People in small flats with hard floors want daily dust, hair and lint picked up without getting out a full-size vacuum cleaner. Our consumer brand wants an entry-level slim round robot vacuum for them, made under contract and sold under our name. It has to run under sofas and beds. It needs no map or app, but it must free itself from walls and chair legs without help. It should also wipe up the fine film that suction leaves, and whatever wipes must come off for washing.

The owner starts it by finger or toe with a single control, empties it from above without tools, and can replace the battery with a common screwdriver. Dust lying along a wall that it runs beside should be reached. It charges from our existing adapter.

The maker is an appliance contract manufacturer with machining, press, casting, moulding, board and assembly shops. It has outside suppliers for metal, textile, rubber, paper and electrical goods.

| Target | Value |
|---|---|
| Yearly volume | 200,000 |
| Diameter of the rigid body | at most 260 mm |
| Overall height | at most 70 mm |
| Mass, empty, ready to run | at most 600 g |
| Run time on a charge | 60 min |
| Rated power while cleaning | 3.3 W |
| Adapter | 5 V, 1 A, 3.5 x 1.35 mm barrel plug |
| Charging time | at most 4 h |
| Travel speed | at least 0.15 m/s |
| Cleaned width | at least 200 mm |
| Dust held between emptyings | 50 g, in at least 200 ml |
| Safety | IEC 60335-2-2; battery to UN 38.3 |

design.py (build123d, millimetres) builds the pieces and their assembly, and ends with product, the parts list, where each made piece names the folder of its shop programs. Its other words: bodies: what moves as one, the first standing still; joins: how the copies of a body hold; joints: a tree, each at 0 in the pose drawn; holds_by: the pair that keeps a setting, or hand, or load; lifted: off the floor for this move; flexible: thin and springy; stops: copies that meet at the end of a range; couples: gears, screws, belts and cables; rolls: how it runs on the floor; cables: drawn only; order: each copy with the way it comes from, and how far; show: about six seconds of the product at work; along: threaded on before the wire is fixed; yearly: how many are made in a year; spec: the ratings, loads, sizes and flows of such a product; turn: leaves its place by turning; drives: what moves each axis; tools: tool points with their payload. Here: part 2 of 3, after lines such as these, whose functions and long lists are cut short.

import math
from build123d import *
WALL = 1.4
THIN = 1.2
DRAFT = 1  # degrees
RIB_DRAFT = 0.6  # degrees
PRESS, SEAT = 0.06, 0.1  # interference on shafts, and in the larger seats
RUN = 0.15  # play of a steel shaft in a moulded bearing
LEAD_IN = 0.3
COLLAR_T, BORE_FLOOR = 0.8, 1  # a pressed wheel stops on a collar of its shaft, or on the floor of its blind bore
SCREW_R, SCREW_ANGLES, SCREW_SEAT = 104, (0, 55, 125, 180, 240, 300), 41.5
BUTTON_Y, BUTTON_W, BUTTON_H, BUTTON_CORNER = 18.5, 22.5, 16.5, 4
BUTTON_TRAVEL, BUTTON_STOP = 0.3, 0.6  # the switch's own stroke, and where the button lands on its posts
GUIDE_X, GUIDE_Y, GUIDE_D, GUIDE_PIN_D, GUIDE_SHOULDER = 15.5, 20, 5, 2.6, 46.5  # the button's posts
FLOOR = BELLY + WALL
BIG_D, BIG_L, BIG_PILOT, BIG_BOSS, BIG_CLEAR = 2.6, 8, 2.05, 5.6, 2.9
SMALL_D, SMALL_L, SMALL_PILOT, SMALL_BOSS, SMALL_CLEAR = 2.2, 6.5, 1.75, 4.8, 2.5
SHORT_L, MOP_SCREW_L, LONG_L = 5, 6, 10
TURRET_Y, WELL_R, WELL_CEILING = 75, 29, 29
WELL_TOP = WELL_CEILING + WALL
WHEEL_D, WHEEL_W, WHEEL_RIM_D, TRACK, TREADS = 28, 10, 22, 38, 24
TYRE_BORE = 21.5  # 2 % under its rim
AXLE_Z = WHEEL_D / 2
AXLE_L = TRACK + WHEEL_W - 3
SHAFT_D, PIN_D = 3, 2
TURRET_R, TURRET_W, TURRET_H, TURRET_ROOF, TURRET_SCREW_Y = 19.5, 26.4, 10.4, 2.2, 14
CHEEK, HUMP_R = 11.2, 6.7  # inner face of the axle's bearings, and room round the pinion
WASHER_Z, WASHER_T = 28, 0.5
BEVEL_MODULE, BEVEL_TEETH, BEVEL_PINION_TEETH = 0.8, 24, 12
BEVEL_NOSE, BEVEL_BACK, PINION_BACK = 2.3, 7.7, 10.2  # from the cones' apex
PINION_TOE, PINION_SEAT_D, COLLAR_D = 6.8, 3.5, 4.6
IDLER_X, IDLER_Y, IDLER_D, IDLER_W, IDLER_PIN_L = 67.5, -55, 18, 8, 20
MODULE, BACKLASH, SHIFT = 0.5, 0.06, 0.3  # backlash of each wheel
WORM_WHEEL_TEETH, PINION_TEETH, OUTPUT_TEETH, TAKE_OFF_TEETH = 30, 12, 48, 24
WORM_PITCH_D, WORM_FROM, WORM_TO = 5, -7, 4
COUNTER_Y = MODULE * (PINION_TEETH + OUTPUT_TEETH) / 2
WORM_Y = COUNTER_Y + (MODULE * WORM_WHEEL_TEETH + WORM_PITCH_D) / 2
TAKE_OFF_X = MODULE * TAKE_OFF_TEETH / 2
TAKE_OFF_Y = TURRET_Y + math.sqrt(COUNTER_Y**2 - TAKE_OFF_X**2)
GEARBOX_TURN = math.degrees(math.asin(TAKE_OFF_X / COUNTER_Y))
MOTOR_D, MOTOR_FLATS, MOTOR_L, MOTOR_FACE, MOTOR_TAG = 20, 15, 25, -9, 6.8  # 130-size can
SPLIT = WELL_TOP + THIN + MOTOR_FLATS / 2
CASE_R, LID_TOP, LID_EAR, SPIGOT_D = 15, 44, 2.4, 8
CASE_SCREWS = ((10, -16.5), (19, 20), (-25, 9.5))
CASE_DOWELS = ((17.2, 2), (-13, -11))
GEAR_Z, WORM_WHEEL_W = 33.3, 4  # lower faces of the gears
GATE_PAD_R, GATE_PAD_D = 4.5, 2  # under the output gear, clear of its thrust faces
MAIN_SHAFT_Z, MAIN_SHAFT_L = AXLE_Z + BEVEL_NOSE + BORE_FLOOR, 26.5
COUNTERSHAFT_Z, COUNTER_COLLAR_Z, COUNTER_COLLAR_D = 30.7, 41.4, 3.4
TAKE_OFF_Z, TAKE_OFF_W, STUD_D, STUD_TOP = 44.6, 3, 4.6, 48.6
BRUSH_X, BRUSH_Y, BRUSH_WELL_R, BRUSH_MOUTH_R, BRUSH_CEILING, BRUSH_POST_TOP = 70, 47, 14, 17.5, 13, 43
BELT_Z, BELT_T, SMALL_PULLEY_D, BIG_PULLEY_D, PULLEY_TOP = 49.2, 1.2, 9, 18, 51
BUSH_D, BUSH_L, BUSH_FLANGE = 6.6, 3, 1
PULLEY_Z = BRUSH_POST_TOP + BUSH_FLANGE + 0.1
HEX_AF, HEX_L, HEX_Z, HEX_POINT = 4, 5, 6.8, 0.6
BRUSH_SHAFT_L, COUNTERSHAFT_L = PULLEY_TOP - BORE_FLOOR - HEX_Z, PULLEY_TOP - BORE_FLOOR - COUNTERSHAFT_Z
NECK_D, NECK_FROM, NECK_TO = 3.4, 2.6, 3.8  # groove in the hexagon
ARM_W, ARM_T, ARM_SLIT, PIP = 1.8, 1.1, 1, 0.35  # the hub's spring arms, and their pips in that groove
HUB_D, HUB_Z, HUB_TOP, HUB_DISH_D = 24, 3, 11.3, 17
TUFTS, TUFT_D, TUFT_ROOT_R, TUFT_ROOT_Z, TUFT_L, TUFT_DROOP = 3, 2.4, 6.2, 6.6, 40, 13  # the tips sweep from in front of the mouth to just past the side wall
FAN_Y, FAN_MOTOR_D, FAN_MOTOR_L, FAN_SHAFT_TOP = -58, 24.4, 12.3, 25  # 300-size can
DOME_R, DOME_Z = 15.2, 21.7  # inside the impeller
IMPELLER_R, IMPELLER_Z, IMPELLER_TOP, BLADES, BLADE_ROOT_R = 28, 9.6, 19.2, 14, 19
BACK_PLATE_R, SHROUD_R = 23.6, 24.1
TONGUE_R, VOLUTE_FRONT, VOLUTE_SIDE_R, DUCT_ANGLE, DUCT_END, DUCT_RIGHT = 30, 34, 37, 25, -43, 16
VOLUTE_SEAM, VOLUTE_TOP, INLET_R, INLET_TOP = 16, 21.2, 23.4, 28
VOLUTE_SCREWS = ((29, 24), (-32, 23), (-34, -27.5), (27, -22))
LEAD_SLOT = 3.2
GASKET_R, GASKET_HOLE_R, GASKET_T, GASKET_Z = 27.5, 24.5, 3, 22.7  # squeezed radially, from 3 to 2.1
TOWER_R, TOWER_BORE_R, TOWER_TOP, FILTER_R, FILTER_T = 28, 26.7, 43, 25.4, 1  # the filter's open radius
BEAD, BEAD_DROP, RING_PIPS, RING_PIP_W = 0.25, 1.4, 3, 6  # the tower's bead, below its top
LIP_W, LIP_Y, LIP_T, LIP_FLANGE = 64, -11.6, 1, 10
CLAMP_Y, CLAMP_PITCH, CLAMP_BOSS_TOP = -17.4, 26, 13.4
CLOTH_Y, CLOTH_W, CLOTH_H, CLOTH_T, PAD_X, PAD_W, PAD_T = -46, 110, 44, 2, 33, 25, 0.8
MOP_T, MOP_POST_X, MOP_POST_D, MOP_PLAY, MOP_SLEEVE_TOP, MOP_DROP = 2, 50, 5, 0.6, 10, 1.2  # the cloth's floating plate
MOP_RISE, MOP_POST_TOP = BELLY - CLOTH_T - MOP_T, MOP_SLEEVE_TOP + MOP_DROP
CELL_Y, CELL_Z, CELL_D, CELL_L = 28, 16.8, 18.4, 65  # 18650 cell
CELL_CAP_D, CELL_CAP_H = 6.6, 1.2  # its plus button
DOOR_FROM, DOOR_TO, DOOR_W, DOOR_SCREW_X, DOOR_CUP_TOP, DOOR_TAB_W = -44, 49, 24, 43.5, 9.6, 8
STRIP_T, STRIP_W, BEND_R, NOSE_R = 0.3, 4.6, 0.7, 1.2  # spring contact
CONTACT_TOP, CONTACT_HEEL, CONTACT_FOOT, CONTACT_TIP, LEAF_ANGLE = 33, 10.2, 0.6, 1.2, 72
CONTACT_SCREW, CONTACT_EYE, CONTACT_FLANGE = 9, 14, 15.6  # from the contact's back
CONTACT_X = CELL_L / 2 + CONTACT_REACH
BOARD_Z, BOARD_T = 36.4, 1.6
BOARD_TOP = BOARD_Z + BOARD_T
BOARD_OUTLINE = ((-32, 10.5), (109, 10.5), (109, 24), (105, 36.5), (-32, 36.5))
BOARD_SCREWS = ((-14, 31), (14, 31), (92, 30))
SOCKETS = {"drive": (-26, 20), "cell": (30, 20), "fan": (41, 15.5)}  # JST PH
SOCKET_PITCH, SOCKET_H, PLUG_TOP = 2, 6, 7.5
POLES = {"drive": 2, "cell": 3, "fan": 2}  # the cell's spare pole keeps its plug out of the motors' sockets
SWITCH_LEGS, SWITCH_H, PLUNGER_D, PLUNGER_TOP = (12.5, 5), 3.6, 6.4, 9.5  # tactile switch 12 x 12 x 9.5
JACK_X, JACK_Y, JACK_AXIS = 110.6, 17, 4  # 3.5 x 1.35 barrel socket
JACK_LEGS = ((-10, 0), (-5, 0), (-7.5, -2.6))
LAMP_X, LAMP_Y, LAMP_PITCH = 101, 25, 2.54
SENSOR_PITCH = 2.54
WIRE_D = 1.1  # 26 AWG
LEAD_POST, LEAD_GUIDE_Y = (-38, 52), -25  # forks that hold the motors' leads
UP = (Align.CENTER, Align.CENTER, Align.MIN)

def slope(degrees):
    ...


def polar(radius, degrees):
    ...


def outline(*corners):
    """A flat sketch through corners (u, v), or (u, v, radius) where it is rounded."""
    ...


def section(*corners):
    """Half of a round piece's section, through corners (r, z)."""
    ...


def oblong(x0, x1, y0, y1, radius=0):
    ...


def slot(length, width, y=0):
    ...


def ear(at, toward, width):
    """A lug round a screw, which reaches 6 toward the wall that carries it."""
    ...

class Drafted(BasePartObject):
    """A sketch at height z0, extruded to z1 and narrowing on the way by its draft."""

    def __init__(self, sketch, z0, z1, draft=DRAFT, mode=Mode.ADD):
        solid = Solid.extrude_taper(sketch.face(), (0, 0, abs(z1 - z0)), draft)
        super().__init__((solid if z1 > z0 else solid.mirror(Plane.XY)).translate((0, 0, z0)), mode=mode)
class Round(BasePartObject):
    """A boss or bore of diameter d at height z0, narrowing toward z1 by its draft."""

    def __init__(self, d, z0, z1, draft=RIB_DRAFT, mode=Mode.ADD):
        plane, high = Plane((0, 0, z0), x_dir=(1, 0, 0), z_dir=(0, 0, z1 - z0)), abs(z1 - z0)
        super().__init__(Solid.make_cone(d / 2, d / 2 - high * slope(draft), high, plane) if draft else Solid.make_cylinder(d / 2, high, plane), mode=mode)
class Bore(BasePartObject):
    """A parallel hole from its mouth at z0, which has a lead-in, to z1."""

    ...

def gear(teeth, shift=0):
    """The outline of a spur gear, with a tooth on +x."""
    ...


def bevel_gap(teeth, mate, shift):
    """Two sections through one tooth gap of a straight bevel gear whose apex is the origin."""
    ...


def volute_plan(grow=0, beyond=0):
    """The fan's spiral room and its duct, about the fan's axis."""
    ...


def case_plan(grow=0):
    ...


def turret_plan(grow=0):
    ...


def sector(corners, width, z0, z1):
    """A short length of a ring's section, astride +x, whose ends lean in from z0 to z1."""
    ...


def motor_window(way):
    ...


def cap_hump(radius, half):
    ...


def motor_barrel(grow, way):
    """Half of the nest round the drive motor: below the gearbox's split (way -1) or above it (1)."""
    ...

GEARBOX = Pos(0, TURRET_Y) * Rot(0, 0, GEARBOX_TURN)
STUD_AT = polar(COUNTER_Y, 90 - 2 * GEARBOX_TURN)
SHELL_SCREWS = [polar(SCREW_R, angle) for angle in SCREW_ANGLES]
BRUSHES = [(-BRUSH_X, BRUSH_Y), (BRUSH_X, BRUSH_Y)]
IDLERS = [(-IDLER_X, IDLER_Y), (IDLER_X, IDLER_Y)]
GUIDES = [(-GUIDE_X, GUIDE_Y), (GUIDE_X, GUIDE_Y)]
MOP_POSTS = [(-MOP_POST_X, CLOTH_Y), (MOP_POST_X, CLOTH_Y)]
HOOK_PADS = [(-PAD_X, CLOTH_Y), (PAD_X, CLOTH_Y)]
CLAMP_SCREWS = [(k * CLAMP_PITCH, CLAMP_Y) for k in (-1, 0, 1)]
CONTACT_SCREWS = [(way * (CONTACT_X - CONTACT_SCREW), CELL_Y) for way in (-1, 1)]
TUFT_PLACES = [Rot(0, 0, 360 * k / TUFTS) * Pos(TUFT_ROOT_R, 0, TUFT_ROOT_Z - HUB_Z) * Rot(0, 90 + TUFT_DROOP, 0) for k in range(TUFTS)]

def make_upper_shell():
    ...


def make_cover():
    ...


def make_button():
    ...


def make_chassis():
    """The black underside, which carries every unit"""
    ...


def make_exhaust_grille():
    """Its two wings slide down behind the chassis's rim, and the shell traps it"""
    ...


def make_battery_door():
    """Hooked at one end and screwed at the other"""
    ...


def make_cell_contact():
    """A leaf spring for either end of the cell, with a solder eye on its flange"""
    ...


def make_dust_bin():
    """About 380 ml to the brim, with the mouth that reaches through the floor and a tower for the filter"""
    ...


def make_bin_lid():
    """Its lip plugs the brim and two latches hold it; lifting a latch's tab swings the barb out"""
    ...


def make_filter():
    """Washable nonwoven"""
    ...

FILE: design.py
def make_filter_ring():
    """Three pips snap under the tower's bead, and the flange pinches the filter's edge; a tab lifts it off"""
    r, pinch, hem = TOWER_R + BEAD + 0.25, FILTER_T - 0.2, -4
    pip = ((r + 0.2, 0.1 - BEAD_DROP), (r, 0.08 - BEAD_DROP), (TOWER_R - 0.03, -BEAD_DROP - 0.55), (TOWER_R - 0.01, -BEAD_DROP - 1.1), (r, hem + LEAD_IN), (r + 0.2, hem + LEAD_IN))
    window = ((TOWER_R - 0.5, pinch), (r, pinch), (r, pinch + THIN), (TOWER_R - 0.55, pinch + THIN))
    with BuildPart() as ring:
        revolve(section((r + LEAD_IN, hem), (r + WALL, hem), (r + THIN, pinch + THIN, 0.6), (FILTER_R, pinch + THIN), (FILTER_R, pinch), (r, pinch), (r + 0.06, hem + LEAD_IN)), Axis.Z)
        Drafted(oblong(r + 0.6, r + 8, -5, 5, 2), hem, hem + WALL)
        with PolarLocations(0, RING_PIPS, 60):
            add(sector(pip, RING_PIP_W, 0, hem))
            add(sector(window, RING_PIP_W + 0.2, pinch + THIN, hem), mode=Mode.SUBTRACT)
    return ring.part


def make_fan_gasket():
    """Soft self-adhesive foam round the fan's inlet. The bore of the bin's tower squeezes it from the side, so it grips the bin and does not lift it"""
    with BuildPart() as gasket:
        with BuildSketch():
            Circle(GASKET_R)
            Circle(GASKET_HOLE_R, mode=Mode.SUBTRACT)
        extrude(amount=GASKET_T)
    return gasket.part


def make_volute_cover():
    """Closes the volute; a swirl grille guards the inlet"""
    with BuildPart() as cover:
        Drafted(volute_plan(WALL - 0.1), VOLUTE_SEAM, VOLUTE_TOP)
        for at in VOLUTE_SCREWS:
            Drafted(ear(at, (0, 0), BIG_BOSS + 0.6), VOLUTE_SEAM, VOLUTE_SEAM + WALL)
        with Locations(VOLUTE_SCREWS):
            Round(BIG_CLEAR, VOLUTE_SEAM, VOLUTE_SEAM + WALL, 0, mode=Mode.SUBTRACT)
        Drafted(volute_plan(0, 1), VOLUTE_SEAM, VOLUTE_TOP - THIN, mode=Mode.SUBTRACT)
        Round(2 * (INLET_R + THIN), VOLUTE_TOP, INLET_TOP, DRAFT)
        Round(2 * TOWER_BORE_R - 0.8, VOLUTE_TOP, GASKET_Z, DRAFT)  # carries the gasket and centres the bin's tower
        Round(2 * INLET_R, VOLUTE_TOP - THIN, INLET_TOP - THIN, DRAFT, mode=Mode.SUBTRACT)
        with BuildSketch(Plane.XY.offset(INLET_TOP - THIN)):
            Circle(INLET_R - 0.5)
            Circle(4.5, mode=Mode.SUBTRACT)
            with BuildSketch(mode=Mode.PRIVATE) as spoke:
                SlotArc(Edge.make_three_point_arc((3.5, 0), (11.5, 4.5), polar(INLET_R + 0.5, 50)), THIN)
            with PolarLocations(0, 7):
                add(spoke.sketch, mode=Mode.SUBTRACT)
        extrude(amount=THIN, mode=Mode.SUBTRACT)
        # A tongue locates the cover and shuts the slot above the motor's leads
        x = (VOLUTE_FRONT + TONGUE_R) / 2
        Drafted(oblong(x + 0.05, x + THIN - 0.05, -LEAD_SLOT / 2 + 0.1, LEAD_SLOT / 2 - 0.1), VOLUTE_SEAM, FLOOR + 1.8, RIB_DRAFT)
    return cover.part


def make_impeller():
    """Domed over the motor, with backward-curved blades under a shroud ring"""
    plate, ring, crown = IMPELLER_Z + 1, IMPELLER_TOP - 1, FAN_SHAFT_TOP + 1
    with BuildSketch() as blade:
        SlotArc(Edge.make_three_point_arc((BLADE_ROOT_R, 0), polar(BACK_PLATE_R, -11), polar(IMPELLER_R - 0.7, -23)), THIN)
    eye = section((0, plate), (BACK_PLATE_R, plate), (SHROUD_R, ring), (0, ring))
    with BuildPart() as root:
        Drafted(blade.sketch, plate, ring)
        revolve(eye, Axis.Z, mode=Mode.INTERSECT)
    with BuildPart() as tip:
        Drafted(blade.sketch, ring, plate)
        revolve(eye, Axis.Z, mode=Mode.SUBTRACT)
    with BuildPart() as impeller:
        revolve(section((BACK_PLATE_R - 0.1, IMPELLER_Z), (BACK_PLATE_R, plate), (DOME_R + 1, plate, 1), (DOME_R + 0.3, DOME_Z + 1, 1.8), (2.5, DOME_Z + 1.3), (2.3, crown), (0, crown),
                        (0, DOME_Z), (DOME_R - 0.7, DOME_Z, 0.8), (DOME_R, IMPELLER_Z)), Axis.Z)
        with PolarLocations(0, BLADES):
            add([root.part, tip.part])
        revolve(section((SHROUD_R, ring), (IMPELLER_R, ring), (IMPELLER_R, IMPELLER_TOP), (SHROUD_R + 0.05, IMPELLER_TOP)), Axis.Z)
        Bore(PIN_D - PRESS, DOME_Z, FAN_SHAFT_TOP)
    return impeller.part


def gearbox_half(way, top, ears):
    """The case (way -1) or its lid (1): a room for the gears, a nest for the motor, and ears."""
    with BuildPart() as half:
        Drafted(case_plan(), SPLIT, top)
        for x, y in CASE_SCREWS + CASE_DOWELS:
            wall = (x, WORM_Y) if x < -CASE_R else (0, min(max(y, 0), COUNTER_Y))
            Drafted(ear((x, y), wall, BIG_BOSS + 1), SPLIT, SPLIT + way * ears)
        with Locations(CASE_SCREWS):
            Round(BIG_CLEAR, SPLIT, SPLIT + way * ears, 0, mode=Mode.SUBTRACT)
        add(motor_barrel(THIN, way))
        Drafted(case_plan(-THIN), SPLIT, top - way * THIN, mode=Mode.SUBTRACT)
        add(motor_barrel(0, way), mode=Mode.SUBTRACT)
        # A bulkhead with a seat for the motor's front boss, and a window for its tags
        Drafted(oblong(MOTOR_FACE + 0.02, MOTOR_FACE + WALL, WORM_Y - 4.8, COUNTER_Y + CASE_R - 0.4), top - way * THIN, SPLIT, RIB_DRAFT)
        with BuildSketch(Plane.YZ.offset(MOTOR_FACE - 1)):
            with Locations((WORM_Y, SPLIT)):
                Circle(3.05)
        extrude(amount=3, mode=Mode.SUBTRACT)
        add(motor_window(way), mode=Mode.SUBTRACT)
    return half.part


def make_gearbox_case():
    """Its spigot centres it in the turret well and takes the turret's thrust"""
    with BuildPart() as case:
        add(gearbox_half(-1, WELL_TOP, WALL))
        Round(SPIGOT_D, WELL_TOP, WASHER_Z + WASHER_T)
        Round(24, WELL_TOP + THIN, GEAR_Z - COLLAR_T - 0.1, 70)  # the floor is thicker where it carries the robot
        Bore(SHAFT_D + RUN, GEAR_Z - COLLAR_T - 0.1, WASHER_Z)
        with Locations((0, COUNTER_Y)):
            Round(PIN_D + 2.6, WELL_TOP + THIN, GEAR_Z - 0.1)
            Bore(PIN_D + RUN, GEAR_Z - 0.1, WELL_TOP)
        with Locations(CASE_DOWELS):
            Bore(2.1, SPLIT, SPLIT - WALL)
    return case.part


def make_gearbox_lid():
    """Carries the upper bearings and the stud of the second take-off gear"""
    under = LID_TOP - THIN
    with BuildPart() as lid:
        add(gearbox_half(1, LID_TOP, LID_EAR))
        Round(SHAFT_D + 3, under, SPLIT + 2.2)
        Bore(SHAFT_D + RUN, SPLIT + 2.2, LID_TOP)
        with Locations((0, COUNTER_Y), STUD_AT):
            Round(STUD_D + 2, LID_TOP, TAKE_OFF_Z - 0.1)
        with Locations((0, COUNTER_Y)):
            Round(PIN_D + 2.6, under, under - 0.3)
            Bore(PIN_D + RUN, under - 0.3, TAKE_OFF_Z)
        with Locations(STUD_AT):
            Round(STUD_D, TAKE_OFF_Z - 0.1, STUD_TOP)
            Bore(SMALL_PILOT, STUD_TOP, under)
        with Locations(CASE_DOWELS):
            Round(2, SPLIT, SPLIT - WALL, 3)
    return lid.part


def make_worm():
    """Single start, right-handed, along z from the motor's end"""
    lead, length, pitch_r = math.pi * MODULE, WORM_TO - WORM_FROM, WORM_PITCH_D / 2
    groove = lambda r: lead / 4 + BACKLASH / 2 + (r - pitch_r) * slope(20)
    root, over = pitch_r - 1.25 * MODULE, pitch_r + 1.2 * MODULE
    first = -WORM_FROM - 5.5 * lead
    with BuildPart() as turn:
        sweep(section((root, -groove(root)), (over, -groove(over)), (over, groove(over)), (root, groove(root))), Edge.make_helix(lead, lead, pitch_r), is_frenet=True)
    with BuildPart() as worm:
        Cylinder(pitch_r + MODULE, length, align=UP, rotation=(0, 0, 40))
        for k in range(math.ceil((length - first) / lead) + 1):
            with Locations((0, 0, first + k * lead)):
                add(turn.part, mode=Mode.SUBTRACT)
        Bore(PIN_D - PRESS, 0, length - 3.2)
        Round(PIN_D - 0.4, length - 3.2, length, mode=Mode.SUBTRACT)
    return worm.part


def make_worm_wheel():
    """A wheel for the worm above a pinion for the output gear, pressed up to the countershaft's collar"""
    step = SPLIT - WORM_WHEEL_W / 2 - GEAR_Z
    top = COUNTER_COLLAR_Z - GEAR_Z
    with BuildPart() as wheel:
        extrude(gear(PINION_TEETH, SHIFT), step)
        extrude(Plane.XY.offset(step) * gear(WORM_WHEEL_TEETH), WORM_WHEEL_W)
        Round(11.2, step + WORM_WHEEL_W, step + WALL, DRAFT, mode=Mode.SUBTRACT)
        Round(PIN_D + 2.8, step + WALL, top)
        Bore(PIN_D - PRESS, top, 0)
    return wheel.part


def make_output_gear():
    """Pressed down to the main shaft's collar"""
    top = SPLIT + 1.9 - GEAR_Z
    with BuildPart() as wheel:
        extrude(Plane.XY.offset(0.3) * gear(OUTPUT_TEETH, -SHIFT), 3)
        Round(19.6, 3.3, 0.3 + WALL, DRAFT, mode=Mode.SUBTRACT)
        with Locations((GATE_PAD_R, 0)):
            Round(GATE_PAD_D, 0.3, 0)
        Round(SHAFT_D + 3, 0, top)
        Bore(SHAFT_D - PRESS, 0, top)
    return wheel.part


def take_off_blank():
    """A spur gear under a small pulley; a belt passes freely between the flanges of the two."""
    r, belt, top = (SMALL_PULLEY_D - BELT_T) / 2, BELT_Z - TAKE_OFF_Z, PULLEY_TOP - TAKE_OFF_Z
    with BuildPart() as blank:
        extrude(gear(TAKE_OFF_TEETH), TAKE_OFF_W)
        revolve(section((0, TAKE_OFF_W), (r + 0.9, TAKE_OFF_W), (r + 0.9, belt - 1.1), (r, belt - 0.7), (r, belt + 0.7), (r + 1, belt + 1), (r + 1, top), (0, top)), Axis.Z)
    return blank.part


def make_take_off_gear():
    """Pressed on the countershaft to the floor of its bore; it drives the left brush"""
    top = PULLEY_TOP - TAKE_OFF_Z
    with BuildPart() as wheel:
        add(take_off_blank())
        Round(6.2, top, WALL, DRAFT, mode=Mode.SUBTRACT)
        Round(PIN_D + 2, WALL, top)
        Bore(PIN_D - PRESS, 0, top - BORE_FLOOR)
    return wheel.part


def make_reversing_gear():
    """Runs on the lid's stud and turns the right brush the other way"""
    with BuildPart() as wheel:
        add(take_off_blank())
        Round(6.2, PULLEY_TOP - TAKE_OFF_Z, STUD_TOP - TAKE_OFF_Z - 0.2, DRAFT, mode=Mode.SUBTRACT)
        Bore(STUD_D + 0.2, 0, STUD_TOP - TAKE_OFF_Z)
    return wheel.part


def make_bevel_gear():
    """Pressed on the main shaft to the floor of its bore, which sets the mesh; the origin is the cones' apex"""
    tip = 1 / math.tan(math.atan2(BEVEL_TEETH, BEVEL_PINION_TEETH) + math.atan2(2 * (1 - SHIFT), math.hypot(BEVEL_TEETH, BEVEL_PINION_TEETH)))
    heel, toe = BEVEL_MODULE * BEVEL_TEETH / 2 + 0.2, 6.9
    with BuildPart() as wheel:
        revolve(section((0, BEVEL_BACK), (heel + 0.1, BEVEL_BACK), (heel, heel * tip), (toe, toe * tip), (toe - 1.4, BEVEL_BACK - 1.8), (3, BEVEL_BACK - 1.8), (2.9, BEVEL_NOSE), (0, BEVEL_NOSE)), Axis.Z)
        gap = Solid.make_loft([face.outer_wire() for face in bevel_gap(BEVEL_TEETH, BEVEL_PINION_TEETH, -SHIFT)], ruled=True)
        with PolarLocations(0, BEVEL_TEETH):
            add(gap, mode=Mode.SUBTRACT)
        Bore(SHAFT_D - PRESS, BEVEL_BACK, BEVEL_NOSE + BORE_FLOOR)
    return wheel.part

def make_bevel_pinion():
    """It passes clear over the wheel's knurl, and is pressed up to the axle's collar; the origin is the cones' apex"""
    tip = math.tan(math.atan2(BEVEL_PINION_TEETH, BEVEL_TEETH) + math.atan2(2 * (1 + SHIFT), math.hypot(BEVEL_TEETH, BEVEL_PINION_TEETH)))
    heel, toe = 9.2, PINION_TOE
    with BuildPart() as pinion:
        revolve(section((0, toe), (toe * tip, toe), (heel * tip, heel), (heel * tip + 0.03, PINION_BACK), (2.9, PINION_BACK), (2.85, CHEEK - 0.1), (0, CHEEK - 0.1)), Axis.Z)
        gap = Solid.make_loft([face.outer_wire() for face in bevel_gap(BEVEL_PINION_TEETH, BEVEL_TEETH, SHIFT)], ruled=True)
        with PolarLocations(0, BEVEL_PINION_TEETH):
            add(gap, mode=Mode.SUBTRACT)
        Bore(PINION_SEAT_D - PRESS, toe, CHEEK - 0.1)
    return pinion.part


def plain_shaft(d, length):
    with BuildPart() as shaft:
        Cylinder(d / 2, length, align=UP)
        chamfer(shaft.edges().filter_by(GeomType.CIRCLE), d / 10)
    return shaft.part


def make_main_shaft():
    """Knurled under both gears; it hangs in the gearbox on its collar"""
    collar = GEAR_Z - MAIN_SHAFT_Z
    with BuildPart() as shaft:
        add(plain_shaft(SHAFT_D, MAIN_SHAFT_L))
        Round(COLLAR_D, collar - COLLAR_T, collar, 0)
    return shaft.part


def make_countershaft():
    """Knurled under both gears, with a collar above the worm wheel"""
    collar = COUNTER_COLLAR_Z - COUNTERSHAFT_Z
    with BuildPart() as shaft:
        add(plain_shaft(PIN_D, COUNTERSHAFT_L))
        Round(COUNTER_COLLAR_D, collar, collar + COLLAR_T, 0)
    return shaft.part


def make_axle():
    """Knurled under the wheels, and on a thicker seat with a collar for the pinion"""
    collar, end = AXLE_L / 2 + PINION_TOE, AXLE_L / 2 + CHEEK - 0.3
    with BuildPart() as shaft:
        add(plain_shaft(SHAFT_D, AXLE_L))
        Round(COLLAR_D, collar - COLLAR_T, collar, 0)
        revolve(section((0, collar), (PINION_SEAT_D / 2, collar), (PINION_SEAT_D / 2, end - 0.5), (SHAFT_D / 2, end), (0, end)), Axis.Z)
    return shaft.part


def make_turret():
    """Swivels on the main shaft; the origin is where that crosses the axle"""
    ceiling = TURRET_H - TURRET_ROOF
    with BuildPart() as turret:
        Drafted(turret_plan(), 0, TURRET_H)
        Drafted(turret_plan(-WALL), 0, ceiling, mode=Mode.SUBTRACT)
        Round(SHAFT_D + 3.6, BEVEL_BACK + 0.2, WASHER_Z - AXLE_Z)
        Bore(SHAFT_D + RUN, WASHER_Z - AXLE_Z, TURRET_H)
        Bore(SHAFT_D + RUN, BEVEL_BACK + 0.2, TURRET_H)
        with Locations(Rot(0, 0, 0), Rot(0, 0, 180)):
            Drafted(oblong(CHEEK - 0.1, TURRET_W / 2 - 0.5, -3.2, 3.2), ceiling, 0, RIB_DRAFT)
            Drafted(oblong(TURRET_W / 2 - 0.5, (TRACK - WHEEL_W) / 2 - 0.3, -3.2, 3.2), 0, 3.2)
            with Locations((0, TURRET_SCREW_Y)):
                Round(SMALL_BOSS + 0.2, ceiling, 0)
                Bore(SMALL_PILOT, 0, SMALL_L - 0.7)
                Round(SMALL_PILOT - 0.2, SMALL_L - 0.7, ceiling, mode=Mode.SUBTRACT)
        Cylinder((SHAFT_D + RUN) / 2, TRACK, rotation=(0, 90, 0), mode=Mode.SUBTRACT)
    return turret.part


def make_turret_cap():
    """Holds the axle in and shields the pinion"""
    with BuildPart() as cap:
        Drafted(turret_plan(), 0, -WALL)
        add(cap_hump(HUMP_R + THIN, TURRET_W / 2 - 0.1))
        add(cap_hump(HUMP_R, CHEEK + 0.05), mode=Mode.SUBTRACT)
        with Locations((0, -TURRET_SCREW_Y), (0, TURRET_SCREW_Y)):
            Round(SMALL_BOSS + 2.4, 0, THIN)
            Round(SMALL_BOSS + 0.5, THIN, 0, 6, mode=Mode.SUBTRACT)
            Round(SMALL_CLEAR, 0, -WALL, 0, mode=Mode.SUBTRACT)
        Cylinder((SHAFT_D + RUN) / 2, TRACK, rotation=(0, 90, 0), mode=Mode.SUBTRACT)
    return cap.part


def make_drive_wheel():
    """A bead on the rim keeps the tyre on"""
    r, w = WHEEL_RIM_D / 2, WHEEL_W / 2
    with BuildPart() as wheel:
        revolve(section((0, -w), (2.9, -w), (3, -0.6), (r - THIN, -0.6), (r - THIN + 0.1, -w), (r - 0.2, -w), (r, 1.4 - w), (r, -1.2), (r + 0.48, -0.4), (r + 0.5, 0), (r + 0.48, 0.4), (r, 1.2), (r, w - 1.4), (r - 0.2, w),
                        (r - THIN + 0.1, w), (r - THIN, 0.6), (3, 0.6), (2.9, w, 0.8), (0, w)), Axis.Z)
        Bore(SHAFT_D - PRESS, -w, AXLE_L / 2 - TRACK / 2)
    return wheel.part


def make_tyre():
    """Stretched on its wheel"""
    r, w = TYRE_BORE / 2, WHEEL_W / 2
    with BuildPart() as tyre:
        revolve(section((r, -w), (WHEEL_D / 2, -w, 2.2), (WHEEL_D / 2, w, 2.2), (r, w), (r, 1.2), (r + 0.55, 0.4), (r + 0.55, -0.4), (r, -1.2)), Axis.Z)
        with BuildSketch():
            with PolarLocations(WHEEL_D / 2 + 0.1, TREADS, start_angle=180 / TREADS):
                Circle(0.6)
        extrude(amount=w, both=True, mode=Mode.SUBTRACT)
    return tyre.part


def make_idler():
    """A crowned, treaded wheel that runs free on its pin"""
    r, w = IDLER_D / 2, IDLER_W / 2
    with BuildPart() as idler:
        revolve(section((0, 0), (r, 0), (r - 0.1, w, 1.4), (r - 1.9, w), (r - 2, 0.6), (2.4, 0.6), (2.3, w + 0.7), (0, w + 0.7)), Axis.Z)
        groove = outline((r - 0.45, -0.3), (r + 1, -0.9), (r + 1, 0.9), (r - 0.45, 0.3))
        with PolarLocations(0, 18, start_angle=10):
            Drafted(groove, w, 0, RIB_DRAFT, mode=Mode.SUBTRACT)
        mirror(about=Plane.XY)
        Bore(PIN_D + RUN, w + 0.7, -w - 0.7)
    return idler.part


def make_brush_pulley():
    """Pressed on to the floor of its bore, which sets the shaft's end play; its hub bears on the upper bush"""
    r, belt, top = (BIG_PULLEY_D - BELT_T) / 2, BELT_Z - PULLEY_Z, PULLEY_TOP - PULLEY_Z
    low = 2 * belt - top
    with BuildPart() as pulley:
        revolve(section((0, 0), (2.9, 0), (3, low), (r + 1.5, low), (r + 1.5, belt - 1), (r, belt - 0.7), (r, belt + 0.7), (r + 1.5, belt + 1), (r + 1.5, top),
                        (r - THIN, top), (r - THIN - 0.1, low + THIN), (3, low + THIN), (2.9, top), (0, top)), Axis.Z)
        with PolarLocations(0, 4):
            Drafted(oblong(2.5, r - 0.5, -0.5, 0.5), low + THIN, top - 0.4)
        Bore(SHAFT_D - PRESS, 0, top - BORE_FLOOR)
    return pulley.part


def make_brush_bush():
    """Two carry each brush shaft"""
    r = BUSH_D / 2
    with BuildPart() as bush:
        revolve(section((0, -BUSH_FLANGE), (r + 1.2, -BUSH_FLANGE), (r + 1.2, 0), (r, 0), (r, BUSH_L - LEAD_IN), (r - LEAD_IN, BUSH_L), (0, BUSH_L)), Axis.Z)
        Bore(SHAFT_D + RUN, -BUSH_FLANGE, BUSH_L)
    return bush.part


def make_brush_shaft():
    """A pointed, grooved hexagon head drives and holds the brush; the top is knurled for the pulley"""
    with BuildPart() as shaft:
        Cylinder(SHAFT_D / 2, BRUSH_SHAFT_L, align=UP)
        chamfer(shaft.edges().sort_by(Axis.Z)[-1], LEAD_IN)
        with BuildSketch():
            RegularPolygon(HEX_AF / 2, 6, major_radius=False)
        extrude(amount=HEX_L)
        revolve(section((NECK_D / 2, NECK_FROM), (HEX_AF, NECK_FROM), (HEX_AF, NECK_TO), (NECK_D / 2, NECK_TO)), Axis.Z, mode=Mode.SUBTRACT)
        point = HEX_AF / math.sqrt(3) - HEX_POINT
        revolve(section((point, 0), (point + 1, 0), (point + 1, 1)), Axis.Z, mode=Mode.SUBTRACT)
    return shaft.part


def pip_window(top):
    """Under the pip of a brush hub's spring arm."""
    return Drafted(oblong(-ARM_W / 2 - 0.1, ARM_W / 2 + 0.1, 0.8, HEX_AF / 2 + 0.12), 0, top, RIB_DRAFT, mode=Mode.PRIVATE)


def brush_hub_blank():
    """A cup with a solid spoke for each tuft. Its hexagon socket is slit: two stiff jaws drive, and two spring arms hold the shaft."""
    top, seat, flat = HUB_TOP - HUB_Z, HEX_Z - HUB_Z, HEX_AF / 2 + 0.05
    neck, half = seat + NECK_FROM, ARM_W / 2
    with BuildPart() as arms:
        extrude(Plane.YZ * outline((flat + 0.06, THIN), (flat + ARM_T + 0.15, THIN), (flat + ARM_T, top - 0.4), (flat + 0.2, top - 0.4), (flat - PIP, neck + 0.5), (flat - PIP, neck + 0.35), (flat, neck - 0.05)), ARM_W, both=True)
        Drafted(oblong(-half - 0.05, half + 0.05, 0, HUB_D), THIN, top, RIB_DRAFT, mode=Mode.INTERSECT)
        mirror(about=Plane.XZ)
    with BuildPart() as hub:
        revolve(section((0, 0.2), (HUB_DISH_D / 2 - 0.4, 0.2), (HUB_DISH_D / 2, 0), (HUB_D / 2 - 0.2, 0, 0.8), (HUB_D / 2, top), (HUB_D / 2 - THIN, top), (HUB_D / 2 - THIN - 0.2, THIN), (3.9, THIN), (3.8, top), (0, top)), Axis.Z)
        with PolarLocations(0, TUFTS):
            Drafted(oblong(2.5, HUB_D / 2 - 0.6, -2.1, 2.1), THIN, TUFT_ROOT_Z - HUB_Z + 2.2)
        with BuildSketch(Plane.XY.offset(seat)):
            RegularPolygon(flat, 6, major_radius=False)
        extrude(amount=top - seat, mode=Mode.SUBTRACT)
        Round(HEX_AF + 1.2, top, top - 0.6, 45, mode=Mode.SUBTRACT)
        Drafted(oblong(-half - ARM_SLIT - 0.05, half + ARM_SLIT + 0.05, -flat - ARM_T - ARM_SLIT - 0.2, flat + ARM_T + ARM_SLIT + 0.2), top, THIN, RIB_DRAFT, mode=Mode.SUBTRACT)
        Drafted(oblong(-2.5, 2.5, -0.6, 0.6), THIN, seat)  # the shaft's tip stops on this rib
        add(arms.part)
        add([pip_window(THIN), pip_window(THIN).mirror(Plane.XZ)], mode=Mode.SUBTRACT)
    return hub.part


def make_brush_hub():
    """Snaps on its shaft and pulls off by hand; drilled for the tufts"""
    with BuildPart() as hub:
        add(brush_hub_blank())
        with Locations(TUFT_PLACES):
            Round(TUFT_D, 0, HUB_D / 2, 0, mode=Mode.SUBTRACT)
            with Locations(Rot(180, 0, 0)):
                Cone(TUFT_D / 2, 0, TUFT_D / 2 / slope(59), align=UP, mode=Mode.SUBTRACT)
    return hub.part


def make_scraper_lip():
    """A soft blade that stops dirt under the mouth"""
    top = FLOOR + LIP_T
    with BuildPart() as lip:
        extrude(Plane.YZ * outline((LIP_Y - 0.15, 0.2), (LIP_Y, top), (LIP_Y - LIP_FLANGE, top), (LIP_Y - LIP_FLANGE, FLOOR), (LIP_Y - LIP_T, FLOOR), (LIP_Y - LIP_T + 0.15, 0.2)), LIP_W / 2, both=True)
        with Locations(CLAMP_SCREWS):
            Round(SMALL_BOSS + 0.2, FLOOR, top, 0, mode=Mode.SUBTRACT)
    return lip.part


def make_clamp_strip():
    """Its three cups seat on the bosses and squeeze the lip by a set amount"""
    under = FLOOR + LIP_T - 0.15
    with BuildPart() as strip:
        Drafted(oblong(-LIP_W / 2, LIP_W / 2, LIP_Y - LIP_FLANGE, LIP_Y - 0.6, 2), under, under + 2)
        with Locations(CLAMP_SCREWS):
            Round(SMALL_BOSS + 2.8, under + 2, CLAMP_BOSS_TOP + THIN, DRAFT)
            Round(SMALL_BOSS + 0.4, under, CLAMP_BOSS_TOP, DRAFT, mode=Mode.SUBTRACT)
            Round(SMALL_CLEAR, CLAMP_BOSS_TOP, CLAMP_BOSS_TOP + THIN, 0, mode=Mode.SUBTRACT)
    return strip.part


def make_mop_plate():
    """It backs the whole cloth and floats on two posts, so the cloth wipes with the 0.13 N that they weigh and the idlers carry the robot"""
    top, plan = CLOTH_T + MOP_T, oblong(-CLOTH_W / 2, CLOTH_W / 2, CLOTH_Y - CLOTH_H / 2, CLOTH_Y + CLOTH_H / 2, 3)
    with BuildPart() as plate:
        Drafted(plan, top - MOP_T / 2, top)
        Drafted(plan, top - MOP_T / 2, CLOTH_T, 60)  # a bevel, to ride over a floor's joints
        with Locations(HOOK_PADS):
            Drafted(oblong(-PAD_W / 2 - 0.4, PAD_W / 2 + 0.4, -PAD_W / 2 - 0.4, PAD_W / 2 + 0.4), CLOTH_T, CLOTH_T + PAD_T, 10, mode=Mode.SUBTRACT)
        with Locations(MOP_POSTS):
            Round(MOP_POST_D + 0.1, top, MOP_POST_TOP)
            Bore(BIG_PILOT, MOP_POST_TOP, top)
    return plate.part


def make_wiping_cloth():
    """Needled nonwoven, which the hook pads grip"""
    with BuildPart() as cloth:
        with BuildSketch():
            RectangleRounded(CLOTH_W, CLOTH_H, 3)
        extrude(amount=CLOTH_T)
    return cloth.part


def board_leads():
    """Place and hole of each lead that passes through the board."""
    switch = [(x * SWITCH_LEGS[0] / 2, BUTTON_Y + y * SWITCH_LEGS[1] / 2, 1.3) for x in (-1, 1) for y in (-1, 1)]
    sockets = [(x + (0.5 - k) * SOCKET_PITCH, y, 0.75) for name, (x, y) in SOCKETS.items() for k in range(POLES[name])]
    jack = [(JACK_X + x, JACK_Y + y, 1.3) for x, y in JACK_LEGS]
    pairs = [lead for way in (-1, 1) for lead in ((LAMP_X, LAMP_Y + way * LAMP_PITCH / 2, 0.9), (way * SENSOR_PITCH / 2, CELL_Y, 0.8))]
    return switch + sockets + jack + pairs


def make_board():
    """Switch, controller, motor drivers with their shunts, charger and cell protection"""
    with BuildPart() as board:
        with BuildSketch():
            add(outline(*BOARD_OUTLINE))
            with Locations(BOARD_SCREWS):
                Circle(SMALL_CLEAR / 2, mode=Mode.SUBTRACT)
            with Locations(GUIDES):
                Circle(GUIDE_D / 2 + 0.4, mode=Mode.SUBTRACT)
            for x, y, d in board_leads():
                with Locations((x, y)):
                    Circle(d / 2, mode=Mode.SUBTRACT)
        extrude(amount=BOARD_T)
    return board.part


# Bought parts, drawn to their outer sizes


def make_screw(d, length, head=1.9):
    with BuildPart() as screw:
        revolve(section((0, -length), (0.1 * d, -length), (d / 2, 0.8 * d - length), (d / 2, 0), (head * d / 2, 0), (head * d / 2, 0.48 * d), (0.64 * d, 0.83 * d), (0, 0.83 * d)), Axis.Z)
        with BuildSketch(Plane.XY.offset(0.4 * d)):
            Rectangle(d, d / 4)
            Rectangle(d / 4, d)
        extrude(amount=d, mode=Mode.SUBTRACT)
    return screw.part


def make_drive_motor():
    with BuildPart() as motor:
        with BuildSketch():
            Circle(MOTOR_D / 2)
            Rectangle(2 * MOTOR_D, MOTOR_FLATS, mode=Mode.INTERSECT)
        extrude(amount=-MOTOR_L)
        Round(6, 0, 1.6, 0)
        Round(10, -MOTOR_L, -MOTOR_L - 2, 0)
        with Locations((-MOTOR_TAG, 0, -MOTOR_L - 2), (MOTOR_TAG, 0, -MOTOR_L - 2)):
            Box(0.4, 2, 4)
        Round(PIN_D + 0.06, 1.6, -MOTOR_L, 0, mode=Mode.SUBTRACT)
    return motor.part


def make_drive_motor_shaft():
    with BuildPart() as shaft:
        Round(PIN_D, 9.5, -MOTOR_L + 0.05, 0)
    return shaft.part


def make_motor_capacitor():
    with BuildPart() as capacitor:
        Round(0.5, -MOTOR_TAG + 0.2, MOTOR_TAG - 0.2, 0)
        with Locations((-1.8, 0, 0)):
            Cylinder(2.2, 1.6, rotation=(90, 0, 0))
    return capacitor.part


def make_fan_motor():
    with BuildPart() as motor:
        Cylinder(FAN_MOTOR_D / 2, FAN_MOTOR_L, align=UP)
        fillet(motor.edges().sort_by(Axis.Z)[-1], 0.5)
        Round(6.2, FAN_MOTOR_L, FAN_MOTOR_L + 1.2, 0)
        with Locations((FAN_MOTOR_D / 2, -0.7, 0.9), (FAN_MOTOR_D / 2, 0.7, 0.9)):
            Box(3, 0.8, 0.3)
        Round(PIN_D + 0.06, 1, FAN_SHAFT_TOP, 0, mode=Mode.SUBTRACT)
    return motor.part


def make_fan_motor_shaft():
    with BuildPart() as shaft:
        Round(PIN_D, 1.05, FAN_SHAFT_TOP - FLOOR, 0)
    return shaft.part


def make_cell():
    with BuildPart() as cell:
        Cylinder(CELL_D / 2, CELL_L - CELL_CAP_H, align=UP)
        chamfer(cell.edges().filter_by(GeomType.CIRCLE), 0.4)
        Round(CELL_CAP_D, CELL_L - CELL_CAP_H, CELL_L, 0)
    return cell.part


def make_belt():
    """As stretched, along x, from the take-off pulley to the brush pulley."""
    span = math.hypot(BRUSH_X - TAKE_OFF_X, BRUSH_Y - TAKE_OFF_Y)
    lean = math.degrees(math.asin((BIG_PULLEY_D - SMALL_PULLEY_D) / 2 / span))
    with BuildPart() as belt:
        with BuildSketch():
            for grow, mode in ((BELT_T / 2, Mode.ADD), (-BELT_T / 2, Mode.SUBTRACT)):
                with BuildLine():
                    small = CenterArc((0, 0), SMALL_PULLEY_D / 2 + grow, 90 + lean, 180 - 2 * lean)
                    big = CenterArc((span, 0), BIG_PULLEY_D / 2 + grow, -90 - lean, 180 + 2 * lean)
                    Line(small @ 1, big @ 0)
                    Line(big @ 1, small @ 0)
                make_face(mode=mode)
        extrude(amount=BELT_T / 2, both=True)
    return belt.part


def make_tuft():
    """A bundle of nylon bristles, bent up by the floor; free, their tips hang about 3 lower. Drawn as seven"""
    root, bristle = 7.5, 0.6
    floor = (TUFT_ROOT_Z - 0.05 - bristle / 2) / math.cos(math.radians(TUFT_DROOP)) - TUFT_L * slope(TUFT_DROOP)
    with BuildPart() as tuft:
        Round(TUFT_D + SEAT, 0, root, 0)
        for x, y in [(0, 0)] + [polar(0.82, 19 + 60 * k) for k in range(6)]:
            start = Vector(x, y, root - 0.5)
            sweep(Face(Wire.make_circle(bristle / 2, Plane(start))), Edge.make_tangent_arc(start, (0, 0, 1), (floor, 5.5 * y, TUFT_L)))
    return tuft.part


def make_thrust_washer():
    with BuildPart() as washer:
        Round(7, 0, WASHER_T, 0)
        Round(3.2, 0, WASHER_T, 0, mode=Mode.SUBTRACT)
    return washer.part


def make_hook_pad():
    with BuildPart() as pad:
        Box(PAD_W, PAD_W, PAD_T, align=UP)
        with GridLocations(PAD_W / 4, PAD_W / 4, 4, 4):
            Round(0.6, 0, -0.6, 0)
            Round(1.4, -0.6, -1, 40)
    return pad.part


def make_switch():
    with BuildPart() as switch:
        Box(12, 12, SWITCH_H, align=UP)
        with GridLocations(*SWITCH_LEGS, 2, 2):
            with Locations((0, 0, -0.5)):
                Box(0.6, 1, 5)
        Round(PLUNGER_D + 0.1, SWITCH_H, 1, 0, mode=Mode.SUBTRACT)
    return switch.part


def make_switch_plunger():
    with BuildPart() as plunger:
        Round(PLUNGER_D, 1 + BUTTON_TRAVEL, PLUNGER_TOP, 0)
    return plunger.part


def make_socket(poles):
    """JST PH header; the slot in its wall keys the plug."""
    half = (poles - 1) * SOCKET_PITCH / 2 + 1.45
    with BuildPart() as socket:
        Drafted(oblong(-half - 0.5, half + 0.5, -2.8, 1.7), 0, SOCKET_H, 0)
        Drafted(oblong(-half, half, -2.3, 1.2), 1.5, SOCKET_H, 0, mode=Mode.SUBTRACT)
        Drafted(oblong(-0.6, 0.6, 1, 2), 1.5, SOCKET_H, 0, mode=Mode.SUBTRACT)
        with GridLocations(SOCKET_PITCH, 0, poles, 1):
            Round(0.55, -3, SOCKET_H - 1, 0)
    return socket.part


def make_plug(poles):
    """JST PHR housing."""
    half = (poles - 1) * SOCKET_PITCH / 2 + 1.45
    with BuildPart() as plug:
        Drafted(oblong(-half, half, -2.3, 1.2), 1.5, PLUG_TOP, 0)
        Drafted(oblong(-0.5, 0.5, 1, 1.7), 1.5, PLUG_TOP, 0)
        Drafted(oblong(-half - 0.45, half + 0.45, -2.8, 1.2), PLUG_TOP - 0.8, PLUG_TOP, 0)
        with GridLocations(SOCKET_PITCH, 0, poles, 1):
            Round(0.55, 1.5, SOCKET_H - 1, 0, mode=Mode.SUBTRACT)
    return plug.part


def make_charge_socket():
    with BuildPart() as jack:
        Drafted(oblong(-11.4, 0, -2.6, 2.6), 0, JACK_AXIS + 2.8, 0)
        with Locations(Pos(0, 0, JACK_AXIS) * Rot(0, -90, 0)):
            Round(3.8, 0, 8, 0, mode=Mode.SUBTRACT)
            Round(1.3, 1, 8, 0)
        with Locations(JACK_LEGS):
            Round(1, -3, 1, 0)
    return jack.part


def make_charge_lamp():
    """A 3 mm lamp on bent legs."""
    with BuildPart() as lamp:
        with Locations(Pos(3, 0, JACK_AXIS) * Rot(0, 90, 0)):
            Round(3.8, 0, 1, 0)
            Round(3, 1, 5.2, 0)
        fillet(lamp.edges().sort_by(Axis.X)[-1], 1.4)
        with GridLocations(0, LAMP_PITCH, 1, 2):
            Drafted(oblong(-0.25, 0.25, -0.25, 0.25), -3, JACK_AXIS, 0)
            Drafted(oblong(-0.25, 3, -0.25, 0.25), JACK_AXIS - 0.25, JACK_AXIS + 0.25, 0)
    return lamp.part


def make_thermistor():
    """Hangs from the board, with its bead on the cell."""
    bead = CELL_Z + CELL_D / 2 - BOARD_TOP
    with BuildPart() as sensor:
        Drafted(slot(3.8, 2.2), bead, bead + 3, 0)
        with GridLocations(SENSOR_PITCH, 0, 2, 1):
            Round(0.5, bead + 3, 1, 0)
    return sensor.part


AXLE = Pos(0, TURRET_Y, AXLE_Z)
MOTOR = GEARBOX * Pos(MOTOR_FACE, WORM_Y, SPLIT) * Rot(0, 90, 0) * Rot(0, 0, -90)
ALONG_X, DOWN = Rot(0, 90, 0), Rot(180, 0, 0)
BELT_ANGLE = math.degrees(math.atan2(BRUSH_Y - TAKE_OFF_Y, BRUSH_X - TAKE_OFF_X))
BRUSH_TURNS = [math.degrees(math.atan2(-y, -x)) for x, y in BRUSHES]
BRUSH_PLACES = [Pos(at) * Rot(0, 0, turn) for at, turn in zip(BRUSHES, BRUSH_TURNS)]
WHEEL_PLACES = [AXLE * Pos(way * TRACK / 2, 0, 0) * Rot(0, way * 90, 0) for way in (-1, 1)]
CONTACT_PLACES = [Pos(0, CELL_Y) * Rot(0, 0, turn) * Pos(-CONTACT_X, 0) for turn in (0, 180)]
SOCKET_PLACES = {name: Pos(x - (POLES[name] - 2) * SOCKET_PITCH / 2, y, BOARD_TOP) * Rot(0, 0, 180) for name, (x, y) in SOCKETS.items()}

if __name__ == "__main__":
    big_screw, long_screw, small_screw, short_screw = make_screw(BIG_D, BIG_L), make_screw(BIG_D, LONG_L), make_screw(SMALL_D, SMALL_L), make_screw(SMALL_D, SHORT_L)
    wheel, tyre, idler, idler_pin = make_drive_wheel(), make_tyre(), make_idler(), plain_shaft(PIN_D, IDLER_PIN_L)
    bush, brush_shaft, pulley, hub, tuft, belt = make_brush_bush(), make_brush_shaft(), make_brush_pulley(), make_brush_hub(), make_tuft(), make_belt()
    contact, socket, plug, hook_pad = make_cell_contact(), make_socket(POLES["fan"]), make_plug(POLES["fan"]), make_hook_pad()
    mop_screw = make_screw(BIG_D, MOP_SCREW_L, head=2.7)
    assembly = Compound(children=[
        Location() * make_chassis(),  # Chassis-1
        Location() * make_upper_shell(),  # Upper shell-1
        Location() * make_cover(),  # Cover-1
        Pos(0, BUTTON_Y) * make_button(),  # Button-1
        Location() * make_exhaust_grille(),  # Exhaust grille-1
        Pos(0, CELL_Y) * make_battery_door(),  # Battery door-1
        *[place * contact for place in CONTACT_PLACES],  # Cell contact
        Pos(-CELL_L / 2, CELL_Y, CELL_Z) * ALONG_X * make_cell(),  # Cell-1
        Location() * make_dust_bin(),  # Dust bin-1
        Location() * make_bin_lid(),  # Bin lid-1
        Pos(0, FAN_Y, TOWER_TOP) * make_filter(),  # Filter-1
        Pos(0, FAN_Y, TOWER_TOP) * make_filter_ring(),  # Filter ring-1
        Pos(0, FAN_Y, GASKET_Z) * make_fan_gasket(),  # Fan gasket-1
        Pos(0, FAN_Y) * make_volute_cover(),  # Volute cover-1
        Pos(0, FAN_Y) * make_impeller(),  # Impeller-1
        Pos(0, FAN_Y, FLOOR) * make_fan_motor(),  # Fan motor-1
        Pos(0, FAN_Y, FLOOR) * make_fan_motor_shaft(),  # Fan motor shaft-1
        GEARBOX * make_gearbox_case(),  # Gearbox case-1
        GEARBOX * make_gearbox_lid(),  # Gearbox lid-1
        MOTOR * make_drive_motor(),  # Drive motor-1
        MOTOR * make_drive_motor_shaft(),  # Drive motor shaft-1
        MOTOR * Pos(0, 0, -MOTOR_L - 3) * Rot(0, -90, 0) * make_motor_capacitor(),  # Motor capacitor-1
        MOTOR * Pos(0, 0, WORM_FROM - MOTOR_FACE) * make_worm(),  # Worm-1
        GEARBOX * Pos(0, COUNTER_Y, GEAR_Z) * make_worm_wheel(),  # Worm wheel-1
        GEARBOX * Pos(0, COUNTER_Y, COUNTERSHAFT_Z) * make_countershaft(),  # Countershaft-1
        GEARBOX * Pos(0, 0, GEAR_Z) * Rot(0, 0, 180 / OUTPUT_TEETH) * make_output_gear(),  # Output gear-1
        Pos(0, TURRET_Y, MAIN_SHAFT_Z) * make_main_shaft(),  # Main shaft-1
        Pos(0, TURRET_Y, WASHER_Z) * make_thrust_washer(),  # Thrust washer-1
        AXLE * make_turret(),  # Turret-1
        AXLE * make_turret_cap(),  # Turret cap-1
        AXLE * make_bevel_gear(),  # Bevel gear-1
        AXLE * ALONG_X * Rot(0, 0, 180 / BEVEL_PINION_TEETH) * make_bevel_pinion(),  # Bevel pinion-1
        AXLE * Pos(-AXLE_L / 2, 0, 0) * ALONG_X * make_axle(),  # Axle-1
        *[place * wheel for place in WHEEL_PLACES],  # Drive wheel
        *[place * tyre for place in WHEEL_PLACES],  # Tyre
        *[Pos(x, y, IDLER_D / 2) * ALONG_X * idler for x, y in IDLERS],  # Idler
        *[Pos(x - IDLER_PIN_L / 2, y, IDLER_D / 2) * ALONG_X * idler_pin for x, y in IDLERS],  # Idler pin
        Pos(-TAKE_OFF_X, TAKE_OFF_Y, TAKE_OFF_Z) * make_take_off_gear(),  # Take-off gear-1
        Pos(TAKE_OFF_X, TAKE_OFF_Y, TAKE_OFF_Z) * Rot(0, 0, 180 / TAKE_OFF_TEETH) * make_reversing_gear(),  # Reversing gear-1
        *[Pos(way * TAKE_OFF_X, TAKE_OFF_Y, BELT_Z) * Rot(0, 0, turn) * belt for way, turn in ((-1, 180 - BELT_ANGLE), (1, BELT_ANGLE))],  # Belt
        *[place * Pos(0, 0, PULLEY_Z) * pulley for place in BRUSH_PLACES],  # Brush pulley
        *[place * end * bush for end in (Pos(0, 0, BRUSH_CEILING), Pos(0, 0, BRUSH_POST_TOP) * DOWN) for place in BRUSH_PLACES],  # Brush bush
        *[place * Pos(0, 0, HEX_Z) * brush_shaft for place in BRUSH_PLACES],  # Brush shaft
        *[place * Pos(0, 0, HUB_Z) * hub for place in BRUSH_PLACES],  # Brush hub
        *[place * Pos(0, 0, HUB_Z) * spoke * tuft for place in BRUSH_PLACES for spoke in TUFT_PLACES],  # Tuft
        Location() * make_scraper_lip(),  # Scraper lip-1
        Location() * make_clamp_strip(),  # Clamp strip-1
        Location() * make_mop_plate(),  # Mop plate-1
        *[Pos(x, y, CLOTH_T) * hook_pad for x, y in HOOK_PADS],  # Hook pad
        Pos(0, CLOTH_Y) * make_wiping_cloth(),  # Wiping cloth-1
        Pos(0, 0, BOARD_Z) * make_board(),  # Board-1
        Pos(0, BUTTON_Y, BOARD_TOP) * make_switch(),  # Switch-1
        Pos(0, BUTTON_Y, BOARD_TOP) * make_switch_plunger(),  # Switch plunger-1
        *[SOCKET_PLACES[name] * socket for name in ("drive", "fan")],  # Socket
        *[SOCKET_PLACES[name] * plug for name in ("drive", "fan")],  # Plug
        SOCKET_PLACES["cell"] * make_socket(POLES["cell"]),  # Cell socket-1
        SOCKET_PLACES["cell"] * make_plug(POLES["cell"]),  # Cell plug-1
        Pos(JACK_X, JACK_Y, BOARD_TOP) * make_charge_socket(),  # Charge socket-1
        Pos(LAMP_X, LAMP_Y, BOARD_TOP) * make_charge_lamp(),  # Charge lamp-1
        Pos(0, CELL_Y, BOARD_TOP) * make_thermistor(),  # Thermistor-1
        *[Pos(x, y, SCREW_SEAT - WALL) * DOWN * big_screw for x, y in SHELL_SCREWS],  # Shell screw
        *[GEARBOX * Pos(x, y, SPLIT + LID_EAR) * long_screw for x, y in CASE_SCREWS],  # Gearbox screw
        *[Pos(x, FAN_Y + y, VOLUTE_SEAM + WALL) * big_screw for x, y in VOLUTE_SCREWS],  # Volute screw
        *[AXLE * Pos(0, way * TURRET_SCREW_Y, -WALL) * DOWN * small_screw for way in (-1, 1)],  # Turret screw
        *[Pos(x, y, CLAMP_BOSS_TOP + THIN) * small_screw for x, y in CLAMP_SCREWS],  # Clamp screw
        *[Pos(x, y, BOARD_TOP) * small_screw for x, y in BOARD_SCREWS],  # Board screw
        *[Pos(x, y, CONTACT_TOP + STRIP_T) * short_screw for x, y in CONTACT_SCREWS],  # Contact screw
        *[Pos(x, y, MOP_POST_TOP) * mop_screw for x, y in MOP_POSTS],  # Mop screw
        Pos(DOOR_SCREW_X, CELL_Y, DOOR_CUP_TOP - WALL) * DOWN * small_screw,  # Door screw-1
        Pos(TAKE_OFF_X, TAKE_OFF_Y, STUD_TOP) * make_screw(SMALL_D, SHORT_L, head=2.6),  # Gear screw-1
    ])


def names(piece, count):
    return [f"{piece}-{k + 1}" for k in range(count)]


def made(folder, material, finish, **more):
    return {"folder": folder, "material": material, "finish": finish, **more}


def hinge(name, on, moves, at, axis, **more):
    return {"name": name, "type": "hinge", "on": on, "moves": moves, "at": list(at), "axis": list(axis), **more}


def put(copies, way=None, travel=60):
    return {"put": [copies] if isinstance(copies, str) else copies, **({"from": list(way), "travel": travel} if way else {})}


def point(place, x=0, y=0, z=0):
    return [round(v, 2) for v in (place * Pos(x, y, z)).position]


def lead(colour, start, way_points, socket, pin):
    """One wire: from a tag, along its way, then up and over into the top of a plug."""
    x, y = SOCKETS[socket][0] + pin * SOCKET_PITCH / 2, SOCKETS[socket][1]
    through = [start, *way_points, ([x, y, BOARD_TOP + PLUG_TOP], [0, 0, -1])]
    return {"d": WIRE_D, "finish": f"{colour} plastic", "through": [["frame", list(at), list(way)] for at, way in through]}


def drive_lead(colour, pin):
    x, y = SOCKETS["drive"][0] + pin * SOCKET_PITCH / 2, SOCKETS["drive"][1]
    tail = MOTOR_FACE - MOTOR_L - 3.8
    out, back = point(Rot(0, 0, GEARBOX_TURN), -1), point(Rot(0, 0, GEARBOX_TURN), 0, -1)
    start = (point(GEARBOX, tail, WORM_Y - pin * MOTOR_TAG, SPLIT), out)
    return lead(colour, start, [(point(GEARBOX, tail - 5 + pin, WORM_Y - pin * MOTOR_TAG - 5, SPLIT), back), (point(GEARBOX, tail - 4 + pin, 8, SPLIT), back),
                                ([LEAD_POST[0] + pin * WIRE_D / 2, LEAD_POST[1] + 4, SPLIT], [0, -1, 0]), ([LEAD_POST[0] + pin * WIRE_D / 2, LEAD_POST[1] - 4, SPLIT], [0, -1, 0]),
                                ([x, y + 3.6, BOARD_TOP + PLUG_TOP + 3.6], [0, -1, 0])], "drive", pin)


def fan_lead(colour, pin):
    x, y = SOCKETS["fan"][0] + pin * SOCKET_PITCH / 2, SOCKETS["fan"][1]
    low, lane, fork = FLOOR + 0.9, FAN_Y - pin * WIRE_D / 2, SOCKETS["fan"][0] + pin * WIRE_D / 2
    return lead(colour, ([FAN_MOTOR_D / 2 + 1.5, lane, low], [1, 0, 0]),
                [([fork - 6, lane, low], [1, 0, 0]), ([fork, lane + 6, low], [0, 1, 0]), ([fork, LEAD_GUIDE_Y + 6, low], [0, 1, 0]), ([x, y - 11, low], [0, 1, 0]), ([x, y - 6.4, low + 5], [0, 0, 1]),
                 ([x, y - 6.4, BOARD_TOP + PLUG_TOP], [0, 0, 1]), ([x, y - 3.2, BOARD_TOP + PLUG_TOP + 3.4], [0, 1, 0])], "fan", pin)

def cell_lead(colour, pin):
    x, y = SOCKETS["cell"][0] + pin * SOCKET_PITCH / 2, SOCKETS["cell"][1]
    eye, low, rise = pin * (CONTACT_X - CONTACT_EYE), CONTACT_TOP + STRIP_T + WIRE_D / 2, CELL_Y + 14
    across = [([eye + 5, rise - 3, low], [1, 0, 0]), ([x - 12, rise - 3, low], [1, 0, 0])] if pin < 0 else [([eye, rise - 5, low], [0, 1, 0])]
    return lead(colour, ([eye, CELL_Y, low], [0, 1, 0]), [*across, ([x - 4 - 2 * (pin < 0), rise - (pin < 0) * 3, low + 6], [0.3, 0, 1]),
                ([x, y + 12, BOARD_TOP + PLUG_TOP + 2], [0, -1, 0.2]), ([x, y + 3.6, BOARD_TOP + PLUG_TOP + 3.6], [0, -1, 0])], "cell", pin)


WHITE, BLACK, NATURAL, GREY = "#e9e9ee plastic", "black plastic", "#f4f2ea plastic", "#c4c8d2 plastic"
SHAFT_STEEL, ACETAL = "cold-heading steel C10C", "acetal (POM)"
DRIVE_MOTOR = "brushed DC motor, size 130, knurled shaft, 3.7 V 1.5 W, 8000 rpm"
FAN_MOTOR = "brushed DC motor, size 300, knurled shaft, 3.7 V 1.8 W, 8000 rpm"
SWITCH = "tactile switch 12 x 12 x 9.5, 2.5 N, with return spring"
ABOVE, BELOW, LEFT, RIGHT = (0, 0, 1), (0, 0, -1), (-1, 0, 0), (1, 0, 0)
WORM_AXIS = (*polar(1, GEARBOX_TURN), 0)
SOCKET_NAMES, PLUG_NAMES = [*names("Socket", 2), "Cell socket-1"], [*names("Plug", 2), "Cell plug-1"]

product = {
    "name": "Slim round robot vacuum",
    "yearly": 200000,
    "pieces": {
        "Chassis": made("chassis", "ABS", BLACK),
        "Upper shell": made("upper_shell", "ABS", WHITE),
        "Cover": made("cover", "ABS", WHITE),
        "Button": made("button", "ABS", BLACK),
        "Exhaust grille": made("exhaust_grille", "ABS", WHITE),
        "Battery door": made("battery_door", "ABS", BLACK),
        "Cell contact": made("cell_contact", "phosphor bronze", "nickel", flexible=True),
        "Dust bin": made("dust_bin", "PP", GREY),
        "Bin lid": made("bin_lid", "PP", GREY),
        "Filter": made("filter", "felt", "white felt"),  # washable polyester nonwoven, as is the cloth
        "Filter ring": made("filter_ring", "PP", GREY),
        "Fan gasket": made("fan_gasket", "foam", "black foam"),
        "Volute cover": made("volute_cover", "ABS", BLACK),
        "Impeller": made("impeller", "PP", NATURAL),
        "Gearbox case": made("gearbox_case", ACETAL, BLACK),
        "Gearbox lid": made("gearbox_lid", ACETAL, BLACK),
        "Worm": made("worm", ACETAL, NATURAL),
        "Worm wheel": made("worm_wheel", "PA6", NATURAL),
        "Countershaft": made("countershaft", SHAFT_STEEL, "nickel"),
        "Output gear": made("output_gear", ACETAL, NATURAL),
        "Main shaft": made("main_shaft", SHAFT_STEEL, "nickel"),
        "Turret": made("turret", "ABS", BLACK),
        "Turret cap": made("turret_cap", "ABS", BLACK),
        "Bevel gear": made("bevel_gear", ACETAL, NATURAL),
        "Bevel pinion": made("bevel_pinion", "PA6", NATURAL),
        "Axle": made("axle", SHAFT_STEEL, "nickel"),
        "Drive wheel": made("drive_wheel", "PP", BLACK),
        "Tyre": made("tyre", "TPE", "dark grey rubber"),
        "Idler": made("idler", "PP", "dark grey plastic"),
        "Take-off gear": made("take_off_gear", ACETAL, NATURAL),
        "Reversing gear": made("reversing_gear", "PA6", NATURAL),
        "Brush pulley": made("brush_pulley", ACETAL, BLACK),
        "Brush bush": made("brush_bush", ACETAL, NATURAL),
        "Brush shaft": made("brush_shaft", SHAFT_STEEL, "nickel"),
        "Brush hub": made("brush_hub", "PP", BLACK),
        "Scraper lip": made("scraper_lip", "TPE", "light grey rubber"),
        "Clamp strip": made("clamp_strip", "ABS", BLACK),
        "Mop plate": made("mop_plate", "ABS", BLACK),
        "Wiping cloth": made("wiping_cloth", "felt", "white felt"),
        "Board": made("board", "FR4", "green"),
        "Cell": {"bought": "lithium-ion cell 18650, 3.7 V 1200 mAh", "finish": "blue plastic", "grams": 36},
        "Drive motor": {"bought": DRIVE_MOTOR, "finish": "zinc steel", "grams": 16},
        "Drive motor shaft": {"bought": DRIVE_MOTOR, "finish": "steel", "material": "steel", "grams": 1},
        "Motor capacitor": {"bought": "ceramic disc capacitor 100 nF 50 V", "finish": "orange plastic", "grams": 0.1},
        "Fan motor": {"bought": FAN_MOTOR, "finish": "zinc steel", "grams": 20},
        "Fan motor shaft": {"bought": FAN_MOTOR, "finish": "steel", "material": "steel", "grams": 0.4},
        "Thrust washer": {"bought": "ISO7089 M3"},
        "Idler pin": {"bought": f"ISO2338 {PIN_D}x{IDLER_PIN_L}"},
        "Belt": {"bought": "square rubber belt 1.2 x 180, stretched to 195", "material": "rubber", "finish": "light grey rubber", "grams": 0.3},
        "Tuft": {"bought": "nylon bristle tuft 2.4 x 40, with its staple", "material": "PA6", "finish": BLACK, "grams": 0.1, "flexible": True},
        "Hook pad": {"bought": "self-adhesive hook tape pad 25 x 25", "material": "fabric", "finish": "white fabric", "grams": 0.4},
        "Switch": {"bought": SWITCH, "finish": BLACK, "grams": 0.7},
        "Switch plunger": {"bought": SWITCH, "finish": BLACK, "grams": 0.2},
